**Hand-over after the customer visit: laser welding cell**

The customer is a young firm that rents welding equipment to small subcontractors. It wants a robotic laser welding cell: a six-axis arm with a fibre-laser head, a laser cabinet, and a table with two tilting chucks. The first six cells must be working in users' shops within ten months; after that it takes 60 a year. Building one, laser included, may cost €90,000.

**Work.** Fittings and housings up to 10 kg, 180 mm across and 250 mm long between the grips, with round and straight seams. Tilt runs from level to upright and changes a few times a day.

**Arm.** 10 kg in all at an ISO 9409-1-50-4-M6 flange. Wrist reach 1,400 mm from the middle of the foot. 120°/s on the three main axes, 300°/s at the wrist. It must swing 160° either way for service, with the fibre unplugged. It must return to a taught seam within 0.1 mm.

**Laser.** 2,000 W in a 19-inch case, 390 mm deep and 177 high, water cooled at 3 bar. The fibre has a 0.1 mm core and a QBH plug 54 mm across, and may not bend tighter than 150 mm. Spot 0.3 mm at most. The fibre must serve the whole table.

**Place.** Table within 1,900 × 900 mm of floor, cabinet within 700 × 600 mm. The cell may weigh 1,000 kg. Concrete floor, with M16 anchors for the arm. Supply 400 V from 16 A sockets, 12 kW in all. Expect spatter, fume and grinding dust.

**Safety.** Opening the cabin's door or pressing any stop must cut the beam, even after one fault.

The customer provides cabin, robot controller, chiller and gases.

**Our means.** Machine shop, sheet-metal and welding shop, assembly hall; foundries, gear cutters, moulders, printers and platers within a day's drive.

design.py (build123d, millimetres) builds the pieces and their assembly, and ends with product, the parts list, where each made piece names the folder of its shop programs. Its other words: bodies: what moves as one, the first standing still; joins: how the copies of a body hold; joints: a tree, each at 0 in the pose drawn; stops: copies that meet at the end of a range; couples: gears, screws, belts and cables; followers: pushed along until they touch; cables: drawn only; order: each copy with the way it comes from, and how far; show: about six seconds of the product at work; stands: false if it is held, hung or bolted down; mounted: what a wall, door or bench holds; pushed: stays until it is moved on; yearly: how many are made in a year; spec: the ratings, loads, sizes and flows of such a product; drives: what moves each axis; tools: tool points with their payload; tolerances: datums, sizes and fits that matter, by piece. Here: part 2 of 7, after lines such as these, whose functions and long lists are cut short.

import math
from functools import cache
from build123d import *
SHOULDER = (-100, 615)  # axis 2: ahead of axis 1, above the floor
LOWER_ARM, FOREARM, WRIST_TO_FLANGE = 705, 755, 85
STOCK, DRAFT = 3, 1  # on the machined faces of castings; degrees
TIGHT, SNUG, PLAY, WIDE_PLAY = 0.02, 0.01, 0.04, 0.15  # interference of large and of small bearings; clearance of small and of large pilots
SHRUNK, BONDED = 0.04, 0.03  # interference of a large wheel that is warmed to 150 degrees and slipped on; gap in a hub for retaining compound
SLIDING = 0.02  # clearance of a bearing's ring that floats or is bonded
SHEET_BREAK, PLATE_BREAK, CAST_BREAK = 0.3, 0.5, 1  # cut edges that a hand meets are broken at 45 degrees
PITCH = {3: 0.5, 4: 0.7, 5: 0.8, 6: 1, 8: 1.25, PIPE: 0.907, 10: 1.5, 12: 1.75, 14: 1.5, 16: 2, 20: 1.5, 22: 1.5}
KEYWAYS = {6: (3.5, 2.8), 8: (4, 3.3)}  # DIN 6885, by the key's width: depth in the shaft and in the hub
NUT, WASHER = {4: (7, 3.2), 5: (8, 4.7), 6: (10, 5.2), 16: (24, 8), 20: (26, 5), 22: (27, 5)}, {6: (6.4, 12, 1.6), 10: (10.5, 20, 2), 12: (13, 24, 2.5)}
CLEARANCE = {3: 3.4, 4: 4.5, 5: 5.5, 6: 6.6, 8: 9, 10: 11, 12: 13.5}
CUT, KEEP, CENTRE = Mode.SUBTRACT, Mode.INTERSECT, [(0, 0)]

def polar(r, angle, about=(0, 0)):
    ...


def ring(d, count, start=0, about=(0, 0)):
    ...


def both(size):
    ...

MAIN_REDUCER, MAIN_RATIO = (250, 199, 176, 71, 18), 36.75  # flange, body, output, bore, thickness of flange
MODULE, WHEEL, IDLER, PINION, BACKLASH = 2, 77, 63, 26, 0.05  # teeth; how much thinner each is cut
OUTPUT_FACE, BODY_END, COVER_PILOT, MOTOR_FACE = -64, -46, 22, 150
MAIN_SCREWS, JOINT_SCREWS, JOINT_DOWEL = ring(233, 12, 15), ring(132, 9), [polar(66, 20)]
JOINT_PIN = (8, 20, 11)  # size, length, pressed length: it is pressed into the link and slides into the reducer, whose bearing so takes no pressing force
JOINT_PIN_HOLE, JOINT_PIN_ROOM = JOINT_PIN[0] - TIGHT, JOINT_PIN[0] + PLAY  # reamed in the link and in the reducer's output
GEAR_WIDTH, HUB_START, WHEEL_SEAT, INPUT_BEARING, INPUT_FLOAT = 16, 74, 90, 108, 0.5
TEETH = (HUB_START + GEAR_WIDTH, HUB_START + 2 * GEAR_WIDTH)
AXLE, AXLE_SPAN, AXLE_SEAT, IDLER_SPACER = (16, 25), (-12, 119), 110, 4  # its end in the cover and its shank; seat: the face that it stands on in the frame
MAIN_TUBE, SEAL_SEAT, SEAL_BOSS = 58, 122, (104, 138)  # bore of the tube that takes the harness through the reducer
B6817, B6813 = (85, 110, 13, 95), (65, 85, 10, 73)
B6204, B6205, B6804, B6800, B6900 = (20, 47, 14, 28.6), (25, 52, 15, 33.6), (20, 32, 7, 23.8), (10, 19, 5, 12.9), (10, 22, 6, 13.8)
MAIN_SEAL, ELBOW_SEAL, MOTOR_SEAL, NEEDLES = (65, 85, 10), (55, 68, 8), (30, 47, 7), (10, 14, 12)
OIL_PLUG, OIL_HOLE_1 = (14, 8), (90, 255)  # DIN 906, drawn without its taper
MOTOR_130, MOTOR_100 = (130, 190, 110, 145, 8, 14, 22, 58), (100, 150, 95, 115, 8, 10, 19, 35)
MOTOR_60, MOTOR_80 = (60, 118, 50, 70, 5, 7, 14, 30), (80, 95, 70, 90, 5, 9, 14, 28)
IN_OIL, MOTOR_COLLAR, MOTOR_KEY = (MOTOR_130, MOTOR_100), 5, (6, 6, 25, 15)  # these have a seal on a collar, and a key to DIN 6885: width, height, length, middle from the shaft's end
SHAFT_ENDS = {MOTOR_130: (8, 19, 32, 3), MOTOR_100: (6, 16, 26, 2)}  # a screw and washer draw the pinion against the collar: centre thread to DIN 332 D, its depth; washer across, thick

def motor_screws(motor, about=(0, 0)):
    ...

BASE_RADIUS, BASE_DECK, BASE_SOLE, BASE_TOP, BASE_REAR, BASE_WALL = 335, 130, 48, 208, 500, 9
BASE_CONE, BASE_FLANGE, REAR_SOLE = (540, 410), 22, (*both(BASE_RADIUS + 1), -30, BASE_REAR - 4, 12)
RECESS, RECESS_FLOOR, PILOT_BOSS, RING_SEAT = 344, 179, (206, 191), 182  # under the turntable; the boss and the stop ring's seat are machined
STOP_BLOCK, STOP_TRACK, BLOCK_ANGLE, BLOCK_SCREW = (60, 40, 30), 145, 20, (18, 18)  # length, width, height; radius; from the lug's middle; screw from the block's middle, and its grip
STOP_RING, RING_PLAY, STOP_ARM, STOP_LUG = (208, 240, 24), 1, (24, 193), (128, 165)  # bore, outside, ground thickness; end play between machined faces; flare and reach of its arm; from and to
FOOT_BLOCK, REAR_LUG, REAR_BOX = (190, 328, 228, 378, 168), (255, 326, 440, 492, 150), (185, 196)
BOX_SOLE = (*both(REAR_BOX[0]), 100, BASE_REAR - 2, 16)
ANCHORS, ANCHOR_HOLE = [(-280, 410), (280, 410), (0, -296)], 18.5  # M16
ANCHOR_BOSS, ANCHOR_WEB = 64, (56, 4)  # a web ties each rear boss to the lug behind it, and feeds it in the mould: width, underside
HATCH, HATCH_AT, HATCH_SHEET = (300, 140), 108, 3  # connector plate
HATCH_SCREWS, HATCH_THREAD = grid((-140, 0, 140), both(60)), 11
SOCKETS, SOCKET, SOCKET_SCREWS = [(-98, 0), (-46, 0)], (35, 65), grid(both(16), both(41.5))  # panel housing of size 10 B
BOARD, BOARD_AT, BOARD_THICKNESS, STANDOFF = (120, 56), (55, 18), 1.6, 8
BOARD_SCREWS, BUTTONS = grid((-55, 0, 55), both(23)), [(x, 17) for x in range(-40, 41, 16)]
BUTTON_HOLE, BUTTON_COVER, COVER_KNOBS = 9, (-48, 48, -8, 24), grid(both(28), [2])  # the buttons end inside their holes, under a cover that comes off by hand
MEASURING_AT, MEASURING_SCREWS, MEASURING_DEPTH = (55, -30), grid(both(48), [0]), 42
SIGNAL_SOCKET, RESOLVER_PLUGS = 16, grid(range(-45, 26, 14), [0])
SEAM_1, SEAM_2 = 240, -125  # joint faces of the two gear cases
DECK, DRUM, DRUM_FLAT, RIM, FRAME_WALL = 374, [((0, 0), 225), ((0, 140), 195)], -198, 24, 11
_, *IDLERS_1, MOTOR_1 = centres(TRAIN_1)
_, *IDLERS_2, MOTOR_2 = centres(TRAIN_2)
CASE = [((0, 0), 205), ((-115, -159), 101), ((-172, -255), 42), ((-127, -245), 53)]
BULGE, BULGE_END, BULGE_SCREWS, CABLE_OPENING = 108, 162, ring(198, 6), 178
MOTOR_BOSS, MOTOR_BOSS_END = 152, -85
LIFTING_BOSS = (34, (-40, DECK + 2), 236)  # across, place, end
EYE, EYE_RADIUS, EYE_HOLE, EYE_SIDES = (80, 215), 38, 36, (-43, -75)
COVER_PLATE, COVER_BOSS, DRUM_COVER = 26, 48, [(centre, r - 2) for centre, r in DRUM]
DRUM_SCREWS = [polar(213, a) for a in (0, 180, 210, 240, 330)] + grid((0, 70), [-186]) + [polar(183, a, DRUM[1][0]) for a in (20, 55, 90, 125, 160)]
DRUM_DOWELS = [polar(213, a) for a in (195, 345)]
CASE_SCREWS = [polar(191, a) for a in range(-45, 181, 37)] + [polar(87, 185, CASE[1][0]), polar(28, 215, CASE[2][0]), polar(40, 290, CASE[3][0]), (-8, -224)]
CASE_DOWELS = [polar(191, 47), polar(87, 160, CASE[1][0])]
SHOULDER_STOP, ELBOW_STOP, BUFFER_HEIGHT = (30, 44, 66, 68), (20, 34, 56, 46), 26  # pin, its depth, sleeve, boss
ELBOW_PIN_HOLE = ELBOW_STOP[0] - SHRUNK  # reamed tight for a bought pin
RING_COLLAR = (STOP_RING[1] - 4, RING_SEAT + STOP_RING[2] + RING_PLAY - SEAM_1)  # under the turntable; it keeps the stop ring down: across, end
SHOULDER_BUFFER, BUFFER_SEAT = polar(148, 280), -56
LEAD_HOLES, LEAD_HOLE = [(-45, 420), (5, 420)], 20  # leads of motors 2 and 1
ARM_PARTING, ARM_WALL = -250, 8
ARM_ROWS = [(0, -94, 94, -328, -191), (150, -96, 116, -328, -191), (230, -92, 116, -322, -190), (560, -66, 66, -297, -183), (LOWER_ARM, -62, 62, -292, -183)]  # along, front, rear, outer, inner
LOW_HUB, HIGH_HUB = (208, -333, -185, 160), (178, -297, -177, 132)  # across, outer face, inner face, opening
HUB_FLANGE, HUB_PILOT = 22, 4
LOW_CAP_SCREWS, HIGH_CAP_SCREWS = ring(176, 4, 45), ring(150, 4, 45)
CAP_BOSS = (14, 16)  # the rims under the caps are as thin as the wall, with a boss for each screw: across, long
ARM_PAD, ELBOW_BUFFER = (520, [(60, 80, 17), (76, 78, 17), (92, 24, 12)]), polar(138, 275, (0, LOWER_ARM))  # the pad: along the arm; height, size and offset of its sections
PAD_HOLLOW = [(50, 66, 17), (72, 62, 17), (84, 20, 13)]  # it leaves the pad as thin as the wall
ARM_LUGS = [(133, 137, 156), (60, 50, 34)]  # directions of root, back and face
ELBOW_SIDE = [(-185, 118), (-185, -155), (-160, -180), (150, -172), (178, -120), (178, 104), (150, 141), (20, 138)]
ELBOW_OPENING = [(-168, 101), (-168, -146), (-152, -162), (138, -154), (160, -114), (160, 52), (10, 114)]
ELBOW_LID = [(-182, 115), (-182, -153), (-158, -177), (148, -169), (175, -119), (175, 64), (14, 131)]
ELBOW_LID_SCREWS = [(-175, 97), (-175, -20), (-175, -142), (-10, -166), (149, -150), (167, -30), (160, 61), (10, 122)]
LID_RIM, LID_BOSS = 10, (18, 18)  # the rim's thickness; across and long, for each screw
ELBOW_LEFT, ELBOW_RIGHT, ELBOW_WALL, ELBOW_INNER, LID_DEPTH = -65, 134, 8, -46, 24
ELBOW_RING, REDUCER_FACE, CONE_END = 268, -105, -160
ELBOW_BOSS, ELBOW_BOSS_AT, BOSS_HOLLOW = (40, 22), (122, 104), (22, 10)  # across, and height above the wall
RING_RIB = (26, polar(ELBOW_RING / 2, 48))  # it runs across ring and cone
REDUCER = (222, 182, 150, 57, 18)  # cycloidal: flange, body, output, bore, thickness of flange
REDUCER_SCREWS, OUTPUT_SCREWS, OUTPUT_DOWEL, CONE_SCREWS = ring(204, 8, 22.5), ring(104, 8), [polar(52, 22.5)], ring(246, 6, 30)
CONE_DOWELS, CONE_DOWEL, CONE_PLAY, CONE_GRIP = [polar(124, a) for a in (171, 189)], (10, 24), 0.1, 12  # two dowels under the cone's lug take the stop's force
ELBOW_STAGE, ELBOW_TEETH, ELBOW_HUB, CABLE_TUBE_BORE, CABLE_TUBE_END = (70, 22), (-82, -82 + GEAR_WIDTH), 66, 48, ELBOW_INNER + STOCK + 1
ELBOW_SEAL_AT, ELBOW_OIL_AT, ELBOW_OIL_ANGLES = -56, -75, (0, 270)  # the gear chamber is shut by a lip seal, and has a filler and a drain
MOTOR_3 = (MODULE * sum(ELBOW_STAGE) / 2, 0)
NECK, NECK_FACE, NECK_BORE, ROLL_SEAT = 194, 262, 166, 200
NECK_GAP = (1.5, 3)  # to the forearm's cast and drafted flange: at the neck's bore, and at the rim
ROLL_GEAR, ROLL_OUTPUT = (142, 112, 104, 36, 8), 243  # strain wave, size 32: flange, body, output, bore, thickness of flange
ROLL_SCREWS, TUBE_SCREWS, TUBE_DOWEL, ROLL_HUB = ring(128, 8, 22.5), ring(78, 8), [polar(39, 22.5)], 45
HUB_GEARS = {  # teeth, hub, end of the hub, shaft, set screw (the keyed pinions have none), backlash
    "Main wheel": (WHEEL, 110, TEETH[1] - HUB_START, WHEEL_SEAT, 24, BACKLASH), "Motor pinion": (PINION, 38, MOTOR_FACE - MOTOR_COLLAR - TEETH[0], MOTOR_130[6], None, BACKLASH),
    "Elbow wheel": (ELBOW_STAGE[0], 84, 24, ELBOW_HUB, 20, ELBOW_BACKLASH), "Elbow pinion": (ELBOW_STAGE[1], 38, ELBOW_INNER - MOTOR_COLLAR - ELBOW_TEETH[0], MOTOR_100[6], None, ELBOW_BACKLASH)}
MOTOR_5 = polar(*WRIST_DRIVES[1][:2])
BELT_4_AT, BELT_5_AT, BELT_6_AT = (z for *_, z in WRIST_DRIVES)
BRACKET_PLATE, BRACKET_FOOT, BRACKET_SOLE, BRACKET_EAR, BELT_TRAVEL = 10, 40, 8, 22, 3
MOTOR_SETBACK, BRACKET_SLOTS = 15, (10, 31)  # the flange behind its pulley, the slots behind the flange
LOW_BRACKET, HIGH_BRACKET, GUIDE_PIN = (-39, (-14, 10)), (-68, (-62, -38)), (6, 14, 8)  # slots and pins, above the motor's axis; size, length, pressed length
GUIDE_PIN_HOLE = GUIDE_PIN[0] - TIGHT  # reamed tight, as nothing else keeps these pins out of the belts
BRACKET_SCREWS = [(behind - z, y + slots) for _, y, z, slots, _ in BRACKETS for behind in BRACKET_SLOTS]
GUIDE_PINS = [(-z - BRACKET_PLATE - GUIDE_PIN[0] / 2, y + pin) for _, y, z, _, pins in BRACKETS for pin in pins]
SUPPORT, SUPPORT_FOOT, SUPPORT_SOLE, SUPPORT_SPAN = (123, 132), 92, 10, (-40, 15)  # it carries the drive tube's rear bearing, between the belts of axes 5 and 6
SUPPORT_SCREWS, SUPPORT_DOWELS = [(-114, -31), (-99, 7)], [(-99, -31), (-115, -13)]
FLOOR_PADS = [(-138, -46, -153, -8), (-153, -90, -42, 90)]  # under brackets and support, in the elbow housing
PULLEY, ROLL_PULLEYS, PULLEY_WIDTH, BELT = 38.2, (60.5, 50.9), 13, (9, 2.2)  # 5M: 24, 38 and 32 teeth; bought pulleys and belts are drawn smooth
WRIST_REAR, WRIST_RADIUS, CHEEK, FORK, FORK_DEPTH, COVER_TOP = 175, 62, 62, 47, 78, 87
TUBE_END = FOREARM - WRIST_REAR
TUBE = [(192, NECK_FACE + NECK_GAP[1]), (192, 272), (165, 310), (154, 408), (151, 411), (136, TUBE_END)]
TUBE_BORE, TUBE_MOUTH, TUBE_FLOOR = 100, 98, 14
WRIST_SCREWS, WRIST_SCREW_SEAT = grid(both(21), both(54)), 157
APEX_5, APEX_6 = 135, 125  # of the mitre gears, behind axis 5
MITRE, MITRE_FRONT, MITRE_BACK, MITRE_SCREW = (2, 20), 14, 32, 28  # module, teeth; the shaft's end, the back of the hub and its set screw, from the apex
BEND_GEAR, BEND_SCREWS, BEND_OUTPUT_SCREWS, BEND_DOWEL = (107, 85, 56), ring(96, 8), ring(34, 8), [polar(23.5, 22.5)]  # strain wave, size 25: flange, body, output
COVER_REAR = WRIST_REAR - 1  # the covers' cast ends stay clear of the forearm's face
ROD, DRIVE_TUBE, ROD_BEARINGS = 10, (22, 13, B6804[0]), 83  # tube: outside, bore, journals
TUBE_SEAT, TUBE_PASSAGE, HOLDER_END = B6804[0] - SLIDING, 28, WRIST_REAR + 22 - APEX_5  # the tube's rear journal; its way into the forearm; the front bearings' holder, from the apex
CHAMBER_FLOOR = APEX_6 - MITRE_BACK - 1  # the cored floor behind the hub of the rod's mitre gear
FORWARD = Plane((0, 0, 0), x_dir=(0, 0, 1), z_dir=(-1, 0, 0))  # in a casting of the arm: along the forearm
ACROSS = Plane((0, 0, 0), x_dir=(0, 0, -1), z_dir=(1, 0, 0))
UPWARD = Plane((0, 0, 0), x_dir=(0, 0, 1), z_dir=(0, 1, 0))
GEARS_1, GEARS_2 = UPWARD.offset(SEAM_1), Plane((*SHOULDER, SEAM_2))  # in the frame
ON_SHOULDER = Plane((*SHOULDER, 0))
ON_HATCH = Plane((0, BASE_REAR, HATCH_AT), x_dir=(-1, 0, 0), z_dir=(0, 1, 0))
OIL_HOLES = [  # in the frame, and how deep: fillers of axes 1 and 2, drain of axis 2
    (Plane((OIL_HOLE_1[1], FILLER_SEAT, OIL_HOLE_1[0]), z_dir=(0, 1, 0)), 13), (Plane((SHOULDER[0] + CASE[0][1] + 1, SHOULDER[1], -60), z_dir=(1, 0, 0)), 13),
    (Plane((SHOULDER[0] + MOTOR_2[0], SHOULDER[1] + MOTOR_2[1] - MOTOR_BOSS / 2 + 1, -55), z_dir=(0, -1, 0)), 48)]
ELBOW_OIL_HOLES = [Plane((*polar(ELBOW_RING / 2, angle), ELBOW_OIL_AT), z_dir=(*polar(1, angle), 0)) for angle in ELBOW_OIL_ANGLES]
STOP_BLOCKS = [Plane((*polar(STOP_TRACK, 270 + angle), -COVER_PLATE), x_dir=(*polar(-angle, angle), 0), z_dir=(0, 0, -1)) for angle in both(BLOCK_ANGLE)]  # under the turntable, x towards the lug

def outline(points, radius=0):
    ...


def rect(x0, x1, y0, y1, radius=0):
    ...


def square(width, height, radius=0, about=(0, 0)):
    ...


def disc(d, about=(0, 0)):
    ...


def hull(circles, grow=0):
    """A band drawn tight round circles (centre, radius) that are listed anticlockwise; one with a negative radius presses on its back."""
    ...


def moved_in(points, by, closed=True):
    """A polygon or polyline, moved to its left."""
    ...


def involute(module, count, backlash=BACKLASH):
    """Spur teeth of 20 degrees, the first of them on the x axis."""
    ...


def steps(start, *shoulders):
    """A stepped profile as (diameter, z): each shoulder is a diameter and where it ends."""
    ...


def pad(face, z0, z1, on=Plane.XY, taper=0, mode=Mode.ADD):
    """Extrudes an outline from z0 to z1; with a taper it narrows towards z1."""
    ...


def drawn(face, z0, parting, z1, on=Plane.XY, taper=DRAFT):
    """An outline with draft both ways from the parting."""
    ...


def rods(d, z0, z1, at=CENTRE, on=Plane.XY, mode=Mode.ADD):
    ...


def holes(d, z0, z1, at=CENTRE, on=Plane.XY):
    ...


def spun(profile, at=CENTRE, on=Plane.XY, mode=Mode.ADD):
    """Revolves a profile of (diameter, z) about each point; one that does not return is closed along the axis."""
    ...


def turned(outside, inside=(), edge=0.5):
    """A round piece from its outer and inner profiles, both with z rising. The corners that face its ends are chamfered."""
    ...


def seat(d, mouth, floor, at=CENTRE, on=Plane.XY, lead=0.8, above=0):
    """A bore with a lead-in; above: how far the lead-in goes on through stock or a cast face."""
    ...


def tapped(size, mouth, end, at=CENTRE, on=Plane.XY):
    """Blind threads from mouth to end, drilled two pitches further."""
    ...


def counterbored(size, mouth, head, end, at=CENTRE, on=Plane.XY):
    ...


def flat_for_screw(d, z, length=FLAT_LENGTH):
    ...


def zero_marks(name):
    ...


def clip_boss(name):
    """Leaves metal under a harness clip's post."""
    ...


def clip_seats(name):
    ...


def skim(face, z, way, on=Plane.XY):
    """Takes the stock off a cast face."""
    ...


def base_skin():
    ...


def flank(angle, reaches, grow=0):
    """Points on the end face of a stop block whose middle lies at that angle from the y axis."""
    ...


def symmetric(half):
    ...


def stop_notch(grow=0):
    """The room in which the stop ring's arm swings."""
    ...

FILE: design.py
@cache
def base_room():
    """Open to the floor and to the rear."""
    under, floor = SEAM_1 + OUTPUT_FACE - BASE_FLANGE, RECESS_FLOOR - 16
    with BuildPart() as part:
        spun([(2 * BASE_RADIUS - 70, -20), (2 * BASE_RADIUS - 70, 14), (2 * BASE_RADIUS - 28, 30), (2 * BASE_RADIUS - 42, BASE_DECK - BASE_WALL)])
        for side in (-1, 1):
            pad(rect(side * 176, side * 400, 36, 400), BASE_SOLE - BASE_WALL, BASE_DECK, mode=CUT)
        spun([(BASE_CONE[0] - 36, 10), (BASE_CONE[0] - 56, BASE_DECK - 4), (BASE_CONE[1], BASE_TOP - 28), (BASE_CONE[1] - 16, BASE_TOP - BASE_WALL)])
        pad(rect(-REAR_BOX[0] + 14, REAR_BOX[0] - 14, 165, BASE_REAR - 18, 10), -20, REAR_BOX[1] - BASE_WALL)
        spun([(220, under), (280, floor), (RECESS + 22, floor), (RECESS + 26, BASE_TOP)], mode=CUT)
        pad(stop_notch(14), floor, BASE_TOP, mode=CUT)
        x0, x1, y0, y1, top = FOOT_BLOCK
        pad(rect(-x1 + 12, x1 - 12, y0 + 10, y1 - 10, 10), -20, top - BASE_WALL, taper=5)
        pad(rect(-BASE_RADIUS + 16, BASE_RADIUS - 16, 90, BASE_REAR - 18, 10), -20, BASE_SOLE - BASE_WALL - 3)
        rods(ANCHOR_BOSS, -20, BASE_DECK, ANCHORS, mode=CUT)
        for x, y in ANCHORS[:2]:
            pad(rect(x - ANCHOR_WEB[0] / 2, x + ANCHOR_WEB[0] / 2, y, BASE_REAR), BASE_SOLE, ANCHOR_WEB[1], taper=3, mode=CUT)
        clip_boss("Base")
        rods(MAIN_TUBE + 4, under - 5, under + BASE_FLANGE + 20)
        pad(square(HATCH[0] - 44, HATCH[1] - 40, 10), -30, 15, ON_HATCH)
    return part.part


@cache
def base_casting():
    face, (boss, top), core = SEAM_1 + OUTPUT_FACE, PILOT_BOSS, MAIN_REDUCER[2] - 2 * STOCK
    with BuildPart() as part:
        add(base_skin())
        spun([(core, face + STOCK), (core, top)] + steps(top, (boss + 2 * STOCK, RING_SEAT + STOCK), (STOP_RING[1] + 4, RECESS_FLOOR)) + [(RECESS, RECESS_FLOOR), (RECESS + 2, BASE_TOP)], mode=CUT)
        pad(stop_notch(), RECESS_FLOOR, BASE_TOP, mode=CUT)
        add(base_room(), mode=CUT)
    return part.part


def sole_edge():
    """What the chamfer round the sole takes off."""
    with BuildPart() as part:
        pad(square(1200, 1200), 0, CAST_BREAK)
        for sole in (disc(2 * BASE_RADIUS), rect(*REAR_SOLE), rect(*BOX_SOLE)):
            pad(sole, CAST_BREAK, -STOCK, taper=45, mode=CUT)
    return part.part


def make_base():
    face = SEAM_1 + OUTPUT_FACE
    with BuildPart() as part:
        add(base_casting())
        skim(square(1200, 1200), 0, -1)
        add(sole_edge(), mode=CUT)
        seat(MAIN_REDUCER[2] + WIDE_PLAY, PILOT_BOSS[1], face)  # pilot of the reducer's output
        skim((disc(STOP_RING[1] + 10) - disc(PILOT_BOSS[0])).face(), RING_SEAT, 1)
        holes(160, face - BASE_FLANGE - 1, face - BASE_FLANGE + 2)
        holes(CLEARANCE[12], face - BASE_FLANGE, face, JOINT_SCREWS)
        holes(JOINT_PIN_HOLE, face, face - JOINT_PIN[2] - 1, JOINT_DOWEL)
        holes(ANCHOR_HOLE, 0, BASE_DECK, ANCHORS)
        holes(36, BASE_SOLE, BASE_DECK + 10, ANCHORS[:2])
        holes(36, BASE_DECK - 30, BASE_DECK + 10, ANCHORS[2:])
        tapped(6, 0, -HATCH_THREAD, HATCH_SCREWS, ON_HATCH)
        clip_seats("Base")
        zero_marks("Base")
    return part.part


def make_stop_ring():
    bore, outside, thickness = STOP_RING
    with BuildPart() as part:
        rods(outside, 0, thickness)
        pad((symmetric(flank(STOP_ARM[0], (100, 200))) & disc(2 * STOP_ARM[1])).face(), 0, thickness)
        fillet([edge for edge in part.edges().filter_by(Axis.Z) if abs(edge.center().Y - outside / 2) < 3], 4)
        holes(bore, 0, thickness)
    return part.part


def make_connector_plate():
    with BuildPart() as part:
        pad(square(*HATCH, 6), 0, HATCH_SHEET)
        holes(CLEARANCE[6], 0, HATCH_SHEET, HATCH_SCREWS)
        for centre in SOCKETS:
            pad(square(*SOCKET, 3, centre), 0, HATCH_SHEET, mode=CUT)
            holes(CLEARANCE[4], 0, HATCH_SHEET, shifted(SOCKET_SCREWS, centre))
        holes(CLEARANCE[3], 0, HATCH_SHEET, shifted(BOARD_SCREWS, BOARD_AT))
        holes(BUTTON_HOLE, 0, HATCH_SHEET, shifted(BUTTONS, BOARD_AT))
        holes(4, 0, HATCH_SHEET, shifted(COVER_KNOBS, BOARD_AT))
        holes(SIGNAL_SOCKET + 1, 0, HATCH_SHEET, [MEASURING_AT])
        holes(CLEARANCE[4], 0, HATCH_SHEET, shifted(MEASURING_SCREWS, MEASURING_AT))
    return part.part


def make_button_cover():
    with BuildPart() as part:
        pad(rect(*BUTTON_COVER, 3), 0, HATCH_SHEET)
        pad(square(7, 7, 1, BOARD_SCREWS[3]), 0, HATCH_SHEET, mode=CUT)
        holes(CLEARANCE[4], 0, HATCH_SHEET, COVER_KNOBS)
    return part.part


def shifted(points, by):
    return [(x + by[0], y + by[1]) for x, y in points]


def make_brake_board():
    with BuildPart() as part:
        pad(square(*BOARD), 0, BOARD_THICKNESS)
        holes(3.2, 0, BOARD_THICKNESS, BOARD_SCREWS)
    return part.part


# ================================================================ frame: the turntable and the shoulder's gear case in one
def drum(inset, bottom, top):
    """The turntable's body, flattened behind the axis 2 motor."""
    with BuildPart() as part:
        drawn(rect(-400, 400, 100, top), -240, 0, 240, taper=1.5)
        pad(hull(DRUM, -inset), bottom, top + 10, UPWARD, mode=KEEP)
        flat, start = DRUM_FLAT + inset, SEAM_2 + MOTOR_FACE - 2 * inset
        pad(outline([(start, flat), (240, flat + 5), (240, -300), (start, -300)]), bottom - 1, top + 10, UPWARD, mode=CUT)
    return part.part


def neck(inset, end):
    """The round bulge and the skirt under it, which house the harness."""
    with BuildPart() as part:
        pad(outline([(-176 + inset, DECK - 12 + 2 * inset), (84 - inset, DECK - 12 + 2 * inset), (60 - inset, 470), (-10 - inset, 600), (-160 + inset, 560), (-150 + inset, 470)]), inset, 230, taper=DRAFT)
        spun([(446 - 2.4 * inset, DECK - 20), (446 - 2.4 * inset, DECK + 16), (316 - 2.4 * inset, 510), (290 - 2.4 * inset, 620)], on=UPWARD, mode=KEEP)
        pad(disc(2 * (BULGE - inset) + 5, SHOULDER), 0, end, taper=DRAFT)
    return part.part


@cache
def frame_skin():
    with BuildPart() as part:
        add(drum(0, SEAM_1 - STOCK, DECK))
        pad(hull(CASE, 13), -240, SEAM_2 + 5, ON_SHOULDER, 1.5, CUT)
        pad(hull(CASE, 2), 0, SEAM_2 - STOCK, ON_SHOULDER, DRAFT)
        pad(outline([(-150, DECK - 20), (84, DECK - 20), (84, 560), (-150, 560)]), 0, SEAM_2 + 20, taper=DRAFT)
        add(neck(0, BULGE_END + STOCK))
        pad(disc(MOTOR_BOSS, MOTOR_2), 0, MOTOR_BOSS_END, ON_SHOULDER, DRAFT)
        pad(disc(MOTOR_BOSS, MOTOR_2), 0, 10, ON_SHOULDER, DRAFT)
        pad(square(132, 132, 10, MOTOR_2), 0, SEAM_2 + MOTOR_FACE + STOCK, ON_SHOULDER, DRAFT)
        pad(rect(MOTOR_1[1] - 68, MOTOR_1[1] + 68, DECK - 30, SEAM_1 + MOTOR_FACE + 2 * STOCK), 0, MOTOR_1[0] - 66, taper=DRAFT)
        pad(rect(MOTOR_1[1] - 68, MOTOR_1[1] + 68, DECK - 30, SEAM_1 + MOTOR_FACE + 2 * STOCK), 0, 6, taper=DRAFT)
        pad(hull([(EYE, EYE_RADIUS), ((-40, 180), 20), ((105, 150), 20)]), *EYE_SIDES, ON_SHOULDER)
        holes(EYE_HOLE, *EYE_SIDES, [EYE], ON_SHOULDER)
        pad(disc(*LIFTING_BOSS[:2]), 150, LIFTING_BOSS[2], taper=2)
    return part.part


def bearing_bosses(idlers, motor, on):
    """Leaves metal round the seats in a gear case's floor."""
    rods(B6817[1] + 24, INPUT_BEARING, SEAL_BOSS[1] - 4, on=on, mode=CUT)
    rods(46, AXLE_SEAT - 1, SEAL_BOSS[1] - 4, idlers, on, CUT)
    spun(steps(TEETH[0], (B6817[1] - 2 * STOCK, INPUT_BEARING + B6817[2] - STOCK), (MAIN_SEAL[0] + 8, SEAL_BOSS[1])), on=on)
    spun(steps(TEETH[0] - 5, (MODULE * PINION + 14, AXLE_SEAT), (MOTOR_130[2] - 2 * STOCK - 4, MOTOR_FACE + 20)), [motor], on)


@cache
def frame_room():
    """Two oil rooms and the way of the harness."""
    with BuildPart() as lower:
        add([drum(RIM, SEAM_1 - 20, SEAM_1 + 40), drum(FRAME_WALL, SEAM_1 + RIM, DECK - FRAME_WALL)])
        pad(hull(CASE, 4), 12, -240, ON_SHOULDER, mode=CUT)
        pad(hull(CASE, 24), SEAM_2 + 16, -240, ON_SHOULDER, mode=CUT)
        pad(hull([(IDLERS_2[1], 82), (MOTOR_2, 62)]), 12, -240, ON_SHOULDER, mode=CUT)
        pad(square(160, 160, 10, MOTOR_1), AXLE_SEAT + 2, MOTOR_FACE, GEARS_1, mode=CUT)
        bearing_bosses(IDLERS_1, MOTOR_1, GEARS_1)
    with BuildPart() as upper:
        pad(hull(CASE, -RIM - 2), -20, RIM + 2, GEARS_2)
        pad(hull(CASE, -FRAME_WALL), RIM + 2, -SEAM_2 - FRAME_WALL, GEARS_2)
        pad(hull([(IDLERS_2[1], 69), (MOTOR_2, 35)]), HUB_START - 18, -SEAM_2 - FRAME_WALL, GEARS_2)
        bearing_bosses(IDLERS_2, MOTOR_2, GEARS_2)
    with BuildPart() as gusset:
        pad(rect(-88, 73, SEAM_1 + SEAL_BOSS[1], 520), SEAM_2 + 31, -FRAME_WALL)
        pad(hull(CASE, 1), SEAM_2, 0, ON_SHOULDER, mode=CUT)
    with BuildPart() as part:
        add(neck(FRAME_WALL, BULGE_END - 14))
        rods(SEAL_BOSS[0], -SEAM_2 - 1, SEAL_BOSS[1], on=GEARS_2, mode=CUT)
        clip_boss("Frame")
        add([lower.part, upper.part, gusset.part])
        rods(CABLE_OPENING, BULGE_END - 15, BULGE_END + 20, [SHOULDER])
        rods(93, SEAL_BOSS[1], SEAL_BOSS[1] + 34, on=GEARS_1)
        pad(rect(0, 46, -40, 40, 8), SEAL_BOSS[1] + 26, SEAL_BOSS[1] + 58, GEARS_1)
    return part.part


@cache
def frame_casting():
    with BuildPart() as part:
        add(frame_skin())
        add(frame_room(), mode=CUT)
    return part.part


def gear_case(idlers, motor, motor_pad, screws, dowels, on):
    """Seats and threads that both gear cases have."""
    shoulder = INPUT_BEARING + B6817[2] + INPUT_FLOAT
    seat(B6817[1] + PLAY, INPUT_BEARING, shoulder, on=on)
    seat(MAIN_SEAL[1], shoulder, SEAL_SEAT + MAIN_SEAL[2], on=on)
    holes(30, AXLE_SEAT - 2, AXLE_SEAT, idlers, on)
    seat(B6204[0] - SNUG, AXLE_SEAT, AXLE_SPAN[1] + 0.5, idlers, on, 0.5)
    skim(square(motor_pad, motor_pad, 0, motor), MOTOR_FACE, 1, on)
    seat(MOTOR_130[2], MOTOR_FACE, MOTOR_FACE - 6, [motor], on)
    tapped(8, MOTOR_FACE, MOTOR_FACE - 16, motor_screws(MOTOR_130, motor), on)
    tapped(8, 0, 18, screws, on)
    holes(8, 0, 13, dowels, on)


def make_frame():
    with BuildPart() as part:
        add(frame_casting())
        skim(square(900, 900), 0, -1, GEARS_1)
        skim(hull(CASE, 4), 0, -1, GEARS_2)
        skim(disc(2 * BULGE + 10), BULGE_END, 1, ON_SHOULDER)
        gear_case(IDLERS_1, MOTOR_1, 150, DRUM_SCREWS, DRUM_DOWELS, GEARS_1)
        gear_case(IDLERS_2, MOTOR_2, 134, CASE_SCREWS, CASE_DOWELS, GEARS_2)
        tapped(5, BULGE_END, BULGE_END - 12, BULGE_SCREWS, ON_SHOULDER)
        holes(LEAD_HOLE, 165, 225, LEAD_HOLES)
        clip_seats("Frame")
        for on, depth in OIL_HOLES:
            spun(steps(1, (OIL_PLUG[0], -min(depth, 13))) + steps(-13, (OIL_PLUG[0] - PITCH[OIL_PLUG[0]], -depth)) * (depth > 13), on=on, mode=CUT)
    return part.part


def cover_plate(circles):
    pad(hull(circles), STOCK, 8 - COVER_PLATE, taper=2)
    pad(hull(circles, -0.8), 8 - COVER_PLATE, -COVER_PLATE, taper=35)


def cover_casting(skin, circles, depth, idlers, stop):
    """The inside is hollow, with metal left for the reducer, the axles and the stop, and a ledge in the bore to clamp it by."""
    flange, body = MAIN_REDUCER[:2]
    with BuildPart() as hollow:
        pad(hull(circles, -RIM - 4), STOCK, -depth, taper=5)
        pad(stop, -depth - 1, STOCK + 1, mode=CUT)
        for d, centre in [(flange + 14, (0, 0))] + [(46, centre) for centre in idlers]:
            pad(disc(d, centre), -depth, STOCK, taper=5, mode=CUT)
    with BuildPart() as part:
        add(skin)
        add(hollow.part, mode=CUT)
        spun(steps(-COVER_BOSS - 2, (body + 4, -COVER_PILOT), (body - 30, -12), (body - 2 * STOCK, STOCK)), mode=CUT)
    return part.part


def cover_seats(idlers, screws, dowels):
    skim(square(900, 900), 0, 1)
    seat(MAIN_REDUCER[1], 0, -COVER_PILOT)
    tapped(10, 0, -19, MAIN_SCREWS)
    seat(AXLE[0] + 2 * PLAY, 0, AXLE_SPAN[0] - 1, idlers, lead=0.5)
    counterbored(8, -COVER_BOSS, -16, 0, screws)
    holes(8 + PLAY, 0, -COVER_BOSS, dowels)


@cache
def turntable_cover_skin():
    with BuildPart() as part:
        cover_plate(DRUM_COVER)
        pad(symmetric([(x, -y) for x, y in flank(BLOCK_ANGLE, STOP_LUG)]), -COVER_PLATE, -COVER_PLATE - STOP_BLOCK[2], taper=2)
        pad(disc(RING_COLLAR[0]), -COVER_PLATE, RING_COLLAR[1] - STOCK, taper=4)
        pad(outline([(20, DRUM_FLAT), (240, DRUM_FLAT + 5), (240, -300), (20, -300)]), -COVER_PLATE - 30, STOCK, taper=2, mode=CUT)
    return part.part


def turntable_cover_casting():
    return cover_casting(turntable_cover_skin(), DRUM_COVER, 6, IDLERS_1, rect(-300, 300, -500, 14 - STOP_LUG[0]))


def make_turntable_cover():
    with BuildPart() as part:
        add(turntable_cover_casting())
        cover_seats(IDLERS_1, DRUM_SCREWS, DRUM_DOWELS)
        skim(disc(RING_COLLAR[0] + 4), RING_COLLAR[1], -1)
        for on in STOP_BLOCKS:
            tapped(6, 0, -14, [(BLOCK_SCREW[0], 0)], on)
        zero_marks("Turntable cover")
        holes(OIL_PLUG[0], -COVER_PLATE, 0, [OIL_HOLE_1])  # drain
    return part.part


@cache
def gear_cover_skin():
    with BuildPart() as part:
        cover_plate(CASE)
        spun([(360, 2 - COVER_PLATE), (224, -COVER_BOSS - 2)])
        pad(disc(SHOULDER_STOP[3], SHOULDER_BUFFER), -COVER_PLATE, BUFFER_SEAT - STOCK, taper=4)
    return part.part


def gear_cover_casting():
    return cover_casting(gear_cover_skin(), CASE, 16, IDLERS_2, disc(SHOULDER_STOP[3], SHOULDER_BUFFER))


def make_gear_cover():
    with BuildPart() as part:
        add(gear_cover_casting())
        cover_seats(IDLERS_2, CASE_SCREWS, CASE_DOWELS)
        pin, depth, _, boss = SHOULDER_STOP
        skim(disc(boss + 10, SHOULDER_BUFFER), BUFFER_SEAT, -1)
        seat(pin, BUFFER_SEAT, BUFFER_SEAT + depth, [SHOULDER_BUFFER])
        zero_marks("Gear cover")
    return part.part


def make_stop_pin():  # tempered steel, which bends before it breaks
    pin, depth, *_ = SHOULDER_STOP
    with BuildPart() as part:
        turned(steps(-depth, (pin + SHRUNK, BUFFER_HEIGHT)), edge=1)
    return part.part


def cap(d, top, height, opening, screws, blend=0):
    """A dished cap that stands on z = 0, with a pilot in its opening."""
    with BuildPart() as part:
        turned([(opening, -3), (opening, 0), (d, 0), (d, height / 2), (top, height)])
        if blend:
            fillet(part.edges().filter_by(GeomType.CIRCLE).filter_by_position(Axis.Z, height / 2 - 1, height / 2 + 1), blend)
        spun([(opening - 8, -3), (opening - 8, height / 2 - 2), (opening - 40, height - 4)], mode=CUT)
        counterbored(5, height, 3, 0, screws)
    return part.part


def make_cable_cover():
    return cap(2 * BULGE, 150, 24, CABLE_OPENING - 3, BULGE_SCREWS, 12)


def make_shoulder_cap():
    return cap(LOW_HUB[0] - 14, LOW_HUB[0] - 22, 12, LOW_HUB[3] - 3, LOW_CAP_SCREWS)


def make_elbow_cap():
    return cap(HIGH_HUB[0] - 2, HIGH_HUB[0] - 12, 12, HIGH_HUB[3] - 3, HIGH_CAP_SCREWS)


# ================================================================ gears and shafts
def cable_tube(face, glued, outside, bore, end):
    """Glued into a reducer's output, it keeps the harness off the fast input; its other end runs in a lip seal."""
    with BuildPart() as part:
        turned(steps(face, (glued - PLAY, face + 40), (outside, end)), steps(face, (bore, end)), 1)
    return part.part


def make_main_cable_tube():
    return cable_tube(OUTPUT_FACE, MAIN_REDUCER[3], MAIN_SEAL[0], MAIN_TUBE, SEAL_BOSS[1])


def make_idler():
    land = HUB_START + B6204[2]
    with BuildPart() as part:
        pad(involute(MODULE, IDLER), *TEETH)
        turned(steps(HUB_START, (62, TEETH[1])))
        for mouth, floor in ((HUB_START, land), (TEETH[1], land + IDLER_SPACER)):
            seat(B6204[1] - TIGHT, mouth, floor, lead=0.5)
        holes(41, HUB_START, TEETH[1])
    return part.part


def make_idler_axle():
    with BuildPart() as part:
        turned(steps(AXLE_SPAN[0], (AXLE[0], 0.3), (AXLE[1], HUB_START), (B6204[0] + SNUG, AXLE_SPAN[1])))
    return part.part


def key_outline(key):
    width, _, length, middle = key
    return hull([((0, middle - (length - width) / 2), width / 2), ((0, middle + (length - width) / 2), width / 2)])


def keyseat(key, shaft):
    pad(key_outline(key), shaft / 2 - KEYWAYS[key[0]][0], shaft, Plane.YZ, mode=CUT)


def keyway_depth(bore, key):
    return bore / 2 + KEYWAYS[key[0]][1]


def set_screw_hole(size, z, outside, angle=0):
    holes(size, 0, outside / 2 + 1, [(0, z)], Plane.YZ.rotated((0, 0, angle)))


def hub_gear(count, hub, hub_end, shaft, screw, backlash):
    """A wheel that is shrunk on, with a set screw on a flat, or a keyed pinion; z = 0 is its outer face."""
    with BuildPart() as part:
        pad(involute(MODULE, count, backlash), 0, GEAR_WIDTH)
        turned(steps(0, (hub, hub_end)))
        seat(shaft - SHRUNK if screw else shaft, hub_end, 0, lead=0.5)
        if screw:
            set_screw_hole(5, screw, hub)
        else:
            pad(rect(0, keyway_depth(shaft, MOTOR_KEY), *both(MOTOR_KEY[0] / 2)), 0, hub_end, mode=CUT)
    return part.part


def make_main_wheel():
    return hub_gear(*HUB_GEARS["Main wheel"])


def make_motor_pinion():
    return hub_gear(*HUB_GEARS["Motor pinion"])


def make_elbow_wheel():
    return hub_gear(*HUB_GEARS["Elbow wheel"])


def make_elbow_pinion():
    return hub_gear(*HUB_GEARS["Elbow pinion"])


# ================================================================ lower arm
def arm_beam(inset):
    """The beam between the hubs: flat sides, bevelled edges, and draft from the parting."""
    sections = []
    for along, front, rear, outer, inner in ARM_ROWS:
        front, rear, outer, inner, bevel = front + inset, rear - inset, outer + inset, inner - inset, 9 - inset / 2
        half = [(0, ARM_PARTING), (1.6, inner - bevel), (1.6 + bevel, inner)], [(1.6 + bevel, outer), (1.6, outer + bevel)]
        points = [(front + x, z) for x, z in half[0]] + [(rear - x, z) for x, z in half[0][::-1] + half[1][::-1]] + [(front + x, z) for x, z in half[1]]
        sections.append(Face(Wire.make_polygon([(x, along, z) for x, z in points])))
    loft(sections, ruled=True)


def hub_rim(d, face, way):
    """Draft from the parting, then a cast bevel that runs on through the stock, so that facing leaves no sharp edge."""
    start = face - way * CAST_BREAK
    across = d - 2 * abs(start - ARM_PARTING) * math.tan(math.radians(DRAFT))
    return [(across, start), (across - 2 * (CAST_BREAK + STOCK), face + way * STOCK)]


def arm_pad(sections):
    loft([FORWARD.offset(height) * square(size, size, 0, (ARM_PARTING + offset, ARM_PAD[0])) for height, size, offset in sections], ruled=True)

@cache
def lower_arm_skin():
    with BuildPart() as part:
        arm_beam(0)
        for (d, outer, inner, _), along in ((LOW_HUB, 0), (HIGH_HUB, LOWER_ARM)):
            spun(hub_rim(d + 2, outer, -1)[::-1] + [(d + 2, ARM_PARTING)] + hub_rim(d + 2, inner, 1), [(0, along)])
        arm_pad(ARM_PAD[1])
        for root, back, face in ARM_LUGS:
            drawn(outline([polar(100, root), polar(156, back), polar(156, face), polar(98, face)]), ARM_PARTING - 2, ARM_PARTING, -186)
        pad(disc(ELBOW_STOP[3], ELBOW_BUFFER), ARM_PARTING + 50, HIGH_HUB[2] + STOCK, taper=4)
    return part.part


@cache
def lower_arm_room():
    """The way of the harness."""
    with BuildPart() as part:
        arm_beam(ARM_WALL)
        arm_pad(PAD_HOLLOW)
        rods(ELBOW_STOP[3] - 6, HIGH_HUB[2] - ELBOW_STOP[1] - 11, -170, [ELBOW_BUFFER], mode=CUT)
        for (d, outer, inner, opening), along, screws in ((LOW_HUB, 0, LOW_CAP_SCREWS), (HIGH_HUB, LOWER_ARM, HIGH_CAP_SCREWS)):
            flange = inner - HUB_PILOT - HUB_FLANGE - STOCK
            rods(d - 4, flange, inner, [(0, along)], mode=CUT)
            spun(steps(outer - 25, (opening, outer + ARM_WALL + 1), (d - 2 * ARM_WALL - 2, flange), (MAIN_TUBE + 4, inner + 25)), [(0, along)])
            for ends in zip(screws, ring(d, len(screws), 45)):
                pad(hull([(end, CAP_BOSS[0] / 2) for end in shifted(ends, (0, along))]), outer, outer + CAP_BOSS[1], mode=CUT)
    return part.part


@cache
def lower_arm_casting():
    with BuildPart() as part:
        add(lower_arm_skin())
        add(lower_arm_room(), mode=CUT)
    return part.part


def make_lower_arm():
    hubs = [(LOW_HUB, 0, MAIN_REDUCER[2], 12, JOINT_SCREWS, JOINT_DOWEL, LOW_CAP_SCREWS), (HIGH_HUB, LOWER_ARM, REDUCER[2], 10, OUTPUT_SCREWS, OUTPUT_DOWEL, HIGH_CAP_SCREWS)]
    with BuildPart() as part:
        add(lower_arm_casting())
        for (d, outer, inner, _), along, pilot, size, screws, dowel_at, cap_screws in hubs:
            on, flange = Plane((0, along, 0)), inner - HUB_PILOT - HUB_FLANGE
            skim(disc(d + 4), outer, -1, on)
            skim(disc(d + 4), inner, 1, on)
            seat(pilot + WIDE_PLAY, inner, inner - HUB_PILOT, on=on)
            holes(WASHER[size][1] + 1, flange - STOCK - 1, flange, screws, on)
            holes(CLEARANCE[size], flange, inner, screws, on)
            holes(JOINT_PIN_HOLE, inner, inner - HUB_PILOT - JOINT_PIN[2] - 1, dowel_at, on)
            tapped(5, outer, outer + 11, cap_screws, on)
        skim(disc(ELBOW_STOP[2] + 4, ELBOW_BUFFER), HIGH_HUB[2], 1)
        holes(ELBOW_PIN_HOLE, HIGH_HUB[2], HIGH_HUB[2] - ELBOW_STOP[1], [ELBOW_BUFFER])
        clip_seats("Lower arm")
        zero_marks("Lower arm")
    return part.part


# ================================================================ upper arm
def elbow_box(inset, left, right):
    """The motor housing; its upper rear corner is bevelled towards the lid."""
    a, b, c = Vector(150, 141, 86), Vector(14, 136, ELBOW_RIGHT), Vector(178, 68, ELBOW_RIGHT)
    with BuildPart() as part:
        drawn(outline(moved_in(ELBOW_SIDE, inset)), left, 0, right)
        split(bisect_by=Plane(a, z_dir=(b - a).cross(c - a)).offset(-inset), keep=Keep.BOTTOM)
    return part.part


@cache
def elbow_skin():
    half = NECK / 2
    with BuildPart() as part:
        add(elbow_box(0, ELBOW_LEFT, ELBOW_RIGHT + STOCK))
        pad(disc(ELBOW_RING + 2), -40, REDUCER_FACE - STOCK, taper=DRAFT)
        shoulders = [(0, -half - 5), (half - 34, -half - 2), (half, -half + 40), (half, half - 40), (half - 34, half + 2), (0, half + 5)]
        pad(outline(shoulders + [(-x, y) for x, y in shoulders[-2:0:-1]], 30), 70, 232, FORWARD)
        spun([(NECK + 4, 200), (NECK + 4, 250), (NECK, NECK_FACE + STOCK)], on=FORWARD)
        pad(disc(ELBOW_BOSS[0], ELBOW_BOSS_AT), ELBOW_LEFT + 5, ELBOW_LEFT - ELBOW_BOSS[1], taper=6)
        pad(disc(*RING_RIB), ELBOW_LEFT + 5, REDUCER_FACE - STOCK, taper=DRAFT)
    return part.part


@cache
def elbow_room():
    """The room of the motors, the gear chamber and the neck."""
    with BuildPart() as part:
        add(elbow_box(ELBOW_WALL + 1, ELBOW_INNER - 6, ELBOW_RIGHT - LID_RIM))
        rods(LID_BOSS[0], ELBOW_RIGHT - LID_BOSS[1], ELBOW_RIGHT, ELBOW_LID_SCREWS, mode=CUT)
        pad(square(102, 108, 8, MOTOR_3), ELBOW_INNER - 7, ELBOW_INNER + STOCK, mode=CUT)
        for sides in FLOOR_PADS:
            pad(rect(*sides, 8), ELBOW_INNER - 7, ELBOW_INNER + STOCK, mode=CUT)
        spun(steps(ELBOW_INNER - 7, (106, ELBOW_INNER - 1), (78, ELBOW_INNER + STOCK)), mode=CUT)
        pad(rect(-174, -132, -48, 48, 10), ELBOW_INNER, -88, taper=2)
        pad(disc(BOSS_HOLLOW[0], ELBOW_BOSS_AT), ELBOW_INNER - 5, ELBOW_LEFT - BOSS_HOLLOW[1], taper=6)
        pad(outline(ELBOW_OPENING, 12), ELBOW_RIGHT - 20, ELBOW_RIGHT + 25)
        spun(steps(REDUCER_FACE - 25, (REDUCER[1] - 2 * STOCK, ELBOW_TEETH[0] - 3), (2 * 121, ELBOW_TEETH[1] + 2), (92, ELBOW_SEAL_AT), (ELBOW_SEAL[0] - STOCK, -20)))
        rods(MOTOR_100[2] - 2 * STOCK - 22, ELBOW_TEETH[1], -20, [MOTOR_3])
        rods(SHAFT_ENDS[MOTOR_100][2] + 8, ELBOW_TEETH[0] - 9, ELBOW_TEETH[0], [MOTOR_3])  # for the pinion's screw
        spun(steps(150, (ROLL_GEAR[1] - 2 * STOCK, ROLL_SEAT + STOCK), (NECK_BORE, NECK_FACE + 25)), on=FORWARD)
    return part.part


@cache
def elbow_casting():
    with BuildPart() as part:
        add(elbow_skin())
        add(elbow_room(), mode=CUT)
    return part.part


def make_elbow_housing():
    with BuildPart() as part:
        add(elbow_casting())
        skim(square(500, 500), ELBOW_RIGHT, 1)
        skim(square(500, 500), REDUCER_FACE, -1)
        skim(square(300, 300), NECK_FACE, 1, FORWARD)
        tapped(6, ELBOW_RIGHT, ELBOW_RIGHT - 13, ELBOW_LID_SCREWS)
        seat(REDUCER[1], REDUCER_FACE, ELBOW_TEETH[0] - 3)
        holes(10, REDUCER_FACE, ELBOW_TEETH[0] - 3, REDUCER_SCREWS)
        tapped(6, REDUCER_FACE, REDUCER_FACE + 14.5, CONE_SCREWS)
        holes(CONE_DOWEL[0], REDUCER_FACE, REDUCER_FACE + CONE_DOWEL[1] / 2 + 1, CONE_DOWELS)
        pad(square(110, 110, 0, MOTOR_3), ELBOW_INNER, ELBOW_INNER + STOCK, mode=CUT)
        for x0, x1, y0, y1 in FLOOR_PADS:
            pad(rect(x0 - 1, x1 + 1, y0 - 1, y1 + 1), ELBOW_INNER, ELBOW_INNER + STOCK, mode=CUT)
        seat(MOTOR_100[2], ELBOW_INNER, ELBOW_INNER - 4, [MOTOR_3])
        tapped(8, ELBOW_INNER, ELBOW_INNER - 13, motor_screws(MOTOR_100, MOTOR_3))
        tapped(6, ELBOW_INNER, ELBOW_INNER - 12, BRACKET_SCREWS + SUPPORT_SCREWS)
        holes(GUIDE_PIN_HOLE, ELBOW_INNER, ELBOW_INNER - GUIDE_PIN[2] - 1, GUIDE_PINS + SUPPORT_DOWELS)
        clip_seats("Elbow housing")
        holes(ROLL_GEAR[0] + 6, ROLL_SEAT, ROLL_SEAT + STOCK, on=FORWARD)
        seat(ROLL_GEAR[1], ROLL_SEAT, 170, on=FORWARD)
        tapped(6, ROLL_SEAT, ROLL_SEAT - 14, ROLL_SCREWS, FORWARD)
        seat(ELBOW_SEAL[1], ELBOW_SEAL_AT, ELBOW_SEAL_AT + ELBOW_SEAL[2])
        holes(ELBOW_SEAL[0] + STOCK, ELBOW_SEAL_AT, ELBOW_INNER)
        holes(80, ELBOW_INNER, ELBOW_INNER + STOCK)
        for on in ELBOW_OIL_HOLES:
            holes(OIL_PLUG[0], 1, -15, on=on)
        zero_marks("Elbow housing")
    return part.part


@cache
def elbow_cone_skin():
    face = REDUCER_FACE + STOCK
    with BuildPart() as part:
        spun([(ELBOW_RING, face), (ELBOW_RING - 2, REDUCER_FACE - 18), (200, CONE_END + 4), (186, CONE_END)])
        pad(outline([polar(110, 163), polar(158, 166), polar(158, 194), polar(110, 197)]), face, HIGH_HUB[2] + 2, taper=2)  # meets the buffer
        pad(disc(30, polar(104, 45)), REDUCER_FACE - 20, CONE_END + 12, taper=4)
        pad(disc(RING_RIB[0] - 1.5, RING_RIB[1]), face, REDUCER_FACE - 18, taper=2)
    return part.part


def elbow_cone_casting():
    with BuildPart() as part:
        add(elbow_cone_skin())
        spun([(REDUCER[0] + 8, REDUCER_FACE + STOCK), (REDUCER[0] + 6, REDUCER_FACE - 29), (REDUCER[1] + 8, REDUCER_FACE - 45), (REDUCER[2] + 8, REDUCER_FACE - 47), (REDUCER[2] + 6, CONE_END)], mode=CUT)
    return part.part


def make_elbow_cone():
    with BuildPart() as part:
        add(elbow_cone_casting())
        skim(square(400, 400), REDUCER_FACE, 1)
        counterbored(6, CONE_END, REDUCER_FACE - CONE_GRIP, REDUCER_FACE, CONE_SCREWS)
        holes(CONE_DOWEL[0] + CONE_PLAY, REDUCER_FACE, REDUCER_FACE - CONE_DOWEL[1] / 2 - 1, CONE_DOWELS)
        zero_marks("Elbow cone")
    return part.part


@cache
def elbow_lid_skin():
    with BuildPart() as part:
        pad(outline(ELBOW_LID), -STOCK, 8, taper=2)
        pad(outline(moved_in(ELBOW_LID, 0.4)), 8, LID_DEPTH, taper=40)
    return part.part


def elbow_lid_casting():
    with BuildPart() as part:
        add(elbow_lid_skin())
        pad(outline(moved_in(ELBOW_OPENING, 2), 10), -STOCK, LID_DEPTH - 5, taper=12, mode=CUT)
    return part.part


def make_elbow_lid():
    with BuildPart() as part:
        add(elbow_lid_casting())
        skim(square(500, 500), 0, -1)
        counterbored(6, LID_DEPTH, 6, 0, ELBOW_LID_SCREWS)
    return part.part


def make_cable_tube():
    return cable_tube(HIGH_HUB[2] - HUB_PILOT, REDUCER[3], ELBOW_SEAL[0], CABLE_TUBE_BORE, CABLE_TUBE_END)


def bracket_slots(slots):
    """Seen along x."""
    return [hull([((behind, slots + y), CLEARANCE[6] / 2) for y in both(BELT_TRAVEL)]) for behind in BRACKET_SLOTS]


def motor_bracket(plate, floor, slots, foot_top):
    """The motor's flange lies on z = 0, and the foot reaches back from there."""
    with BuildPart() as part:
        pad(plate, 0, BRACKET_PLATE)
        pad(rect(floor, floor + BRACKET_SOLE, slots - BRACKET_EAR / 2, foot_top), -BRACKET_FOOT, 0)
        seat(MOTOR_60[2], 0, BRACKET_PLATE, lead=0.5)
        holes(MOTOR_60[4], 0, BRACKET_PLATE, motor_screws(MOTOR_60))
        for slot in bracket_slots(slots):
            pad(slot, floor, floor + BRACKET_SOLE, ACROSS, mode=CUT)
    return part.part


def make_motor_bracket():  # of motors 4 and 6
    floor, half, bottom = ELBOW_INNER, MOTOR_60[0] / 2, LOW_BRACKET[0] - BRACKET_EAR / 2
    return motor_bracket(outline([(floor, bottom), (floor + BRACKET_SOLE, bottom), (half, -half), (half, half), (floor, half)]), floor, LOW_BRACKET[0], half)


def make_high_motor_bracket():  # it holds motor 5 beside motor 6
    floor, half, bottom = ELBOW_INNER - MOTOR_5[0], MOTOR_60[0] / 2, HIGH_BRACKET[0] - BRACKET_EAR / 2
    throat = (-half, 2 - half)
    plate = outline([(floor, bottom), (floor / 2, bottom), (half, -half), (half, half), (-half, half), throat, (floor, throat[1])])
    return motor_bracket(plate.fillet_2d(11, plate.vertices().sort_by_distance((*throat, 0))[:1]), floor, HIGH_BRACKET[0], bottom + BRACKET_EAR)


def make_tube_support():  # the bearing's outer ring floats in it
    sole = ELBOW_INNER + SUPPORT_SOLE
    with BuildPart() as part:
        pad(outline([(ELBOW_INNER, SUPPORT_SPAN[0]), (sole, SUPPORT_SPAN[0]), (22, -16), (22, 12), (12, 22), (-12, 22), (ELBOW_INNER, SUPPORT_SPAN[1])]), *SUPPORT)
        pad(rect(ELBOW_INNER, sole, *SUPPORT_SPAN), SUPPORT_FOOT, SUPPORT[0])
        seat(B6804[1] + SLIDING, *SUPPORT[::-1], lead=0.5)
        holes(CLEARANCE[6], ELBOW_INNER, sole, SUPPORT_SCREWS, ACROSS)
        holes(GUIDE_PIN[0] + PLAY, ELBOW_INNER, sole, SUPPORT_DOWELS, ACROSS)
    return part.part


# ================================================================ forearm and wrist
@cache
def forearm_skin():
    with BuildPart() as part:
        spun([(116, ROLL_OUTPUT - 3 - STOCK), (120, NECK_FACE - 2), (NECK_BORE - 6, NECK_FACE + NECK_GAP[0])] + TUBE[:-1] + [(TUBE[-1][0], TUBE_END + STOCK)])
    return part.part


@cache
def forearm_room():
    floor = ROLL_OUTPUT + TUBE_FLOOR
    with BuildPart() as part:
        spun([(TUBE_PASSAGE - 4, ROLL_OUTPUT - 30), (TUBE_PASSAGE - 4, floor), (TUBE_BORE + 4, floor), (TUBE_BORE + 4, 270), (160, 277), (150, 305), (140, 408), (124, TUBE_END - 40), (TUBE_MOUTH - 6, TUBE_END - 24), (TUBE_MOUTH - 6, TUBE_END + 30)])
    return part.part


@cache
def forearm_casting():
    with BuildPart() as part:
        add(forearm_skin())
        add(forearm_room(), mode=CUT)
    return part.part


def make_forearm_tube():
    with BuildPart() as part:
        add(forearm_casting())
        skim(disc(200), TUBE_END, 1)
        skim(disc(200), ROLL_OUTPUT - 3, -1)
        seat(ROLL_GEAR[2] + PLAY, ROLL_OUTPUT - 3, ROLL_OUTPUT)
        holes(6, ROLL_OUTPUT, ROLL_OUTPUT + 9, TUBE_DOWEL)
        holes(TUBE_PASSAGE, ROLL_OUTPUT, ROLL_OUTPUT + TUBE_FLOOR)
        holes(CLEARANCE[6], ROLL_OUTPUT, ROLL_OUTPUT + TUBE_FLOOR, TUBE_SCREWS)
        seat(TUBE_MOUTH, TUBE_END, TUBE_END - 7)
        tapped(8, TUBE_END, TUBE_END - 19, WRIST_SCREWS)
        zero_marks("Forearm tube")
    return part.part


def make_drive_tube():  # turns axis 5, and carries the rod in a needle bearing at each end
    outside, bore, journal = DRIVE_TUBE
    apex, (_, cup, width) = FOREARM - APEX_5, NEEDLES
    with BuildPart() as part:
        turned(steps(SUPPORT[0], (TUBE_SEAT, BELT_5_AT + PULLEY_WIDTH), (outside, apex - HOLDER_END), (journal - SLIDING, apex - MITRE_FRONT)),
               steps(SUPPORT[0], (cup - TIGHT, SUPPORT[0] + width), (bore, apex - MITRE_FRONT - width), (cup - TIGHT, apex - MITRE_FRONT)), 0.4)
        for z in (BELT_5_AT + PULLEY_WIDTH / 2, apex - MITRE_SCREW):
            flat_for_screw(journal, z)
    return part.part


def make_drive_rod():  # turns axis 6
    with BuildPart() as part:
        turned(steps(BELT_6_AT, (ROD, FOREARM - ROD_BEARINGS)))
        for z in (BELT_6_AT + PULLEY_WIDTH / 2, FOREARM - APEX_6 + MITRE_SCREW):
            flat_for_screw(ROD, z)
    return part.part


def wrist_side(inset=0):
    return hull([((0, 0), WRIST_RADIUS), ((COVER_REAR - 22, -46), 22), ((COVER_REAR - 22, 46), 22)], -inset)


@cache
def wrist_skin():
    rear = WRIST_REAR + 6 + STOCK
    with BuildPart() as part:
        drawn(hull([((0, 0), WRIST_RADIUS + 1), ((rear, -40), 30), ((rear, 40), 30)]), -CHEEK - STOCK, 0, CHEEK + STOCK)
        spun([(TUBE[-1][0], -rear), (TUBE[-1][0], -WRIST_REAR), (188, -WRIST_REAR + 20), (200, 80)], on=FORWARD, mode=KEEP)
    return part.part


@cache
def wrist_room():
    """The fork, and the chamber of the mitre gears."""
    with BuildPart() as part:
        pad(rect(-100, FORK_DEPTH, -100, 100), -FORK, FORK)
        rods(BEND_GEAR[1] - 2 * STOCK, -CHEEK - 20, CHEEK + 20)
        spun(steps(-WRIST_REAR - 35, (48, -CHAMBER_FLOOR)), on=FORWARD)
    return part.part


@cache
def wrist_casting():
    with BuildPart() as part:
        add(wrist_skin())
        add(wrist_room(), mode=CUT)
    return part.part
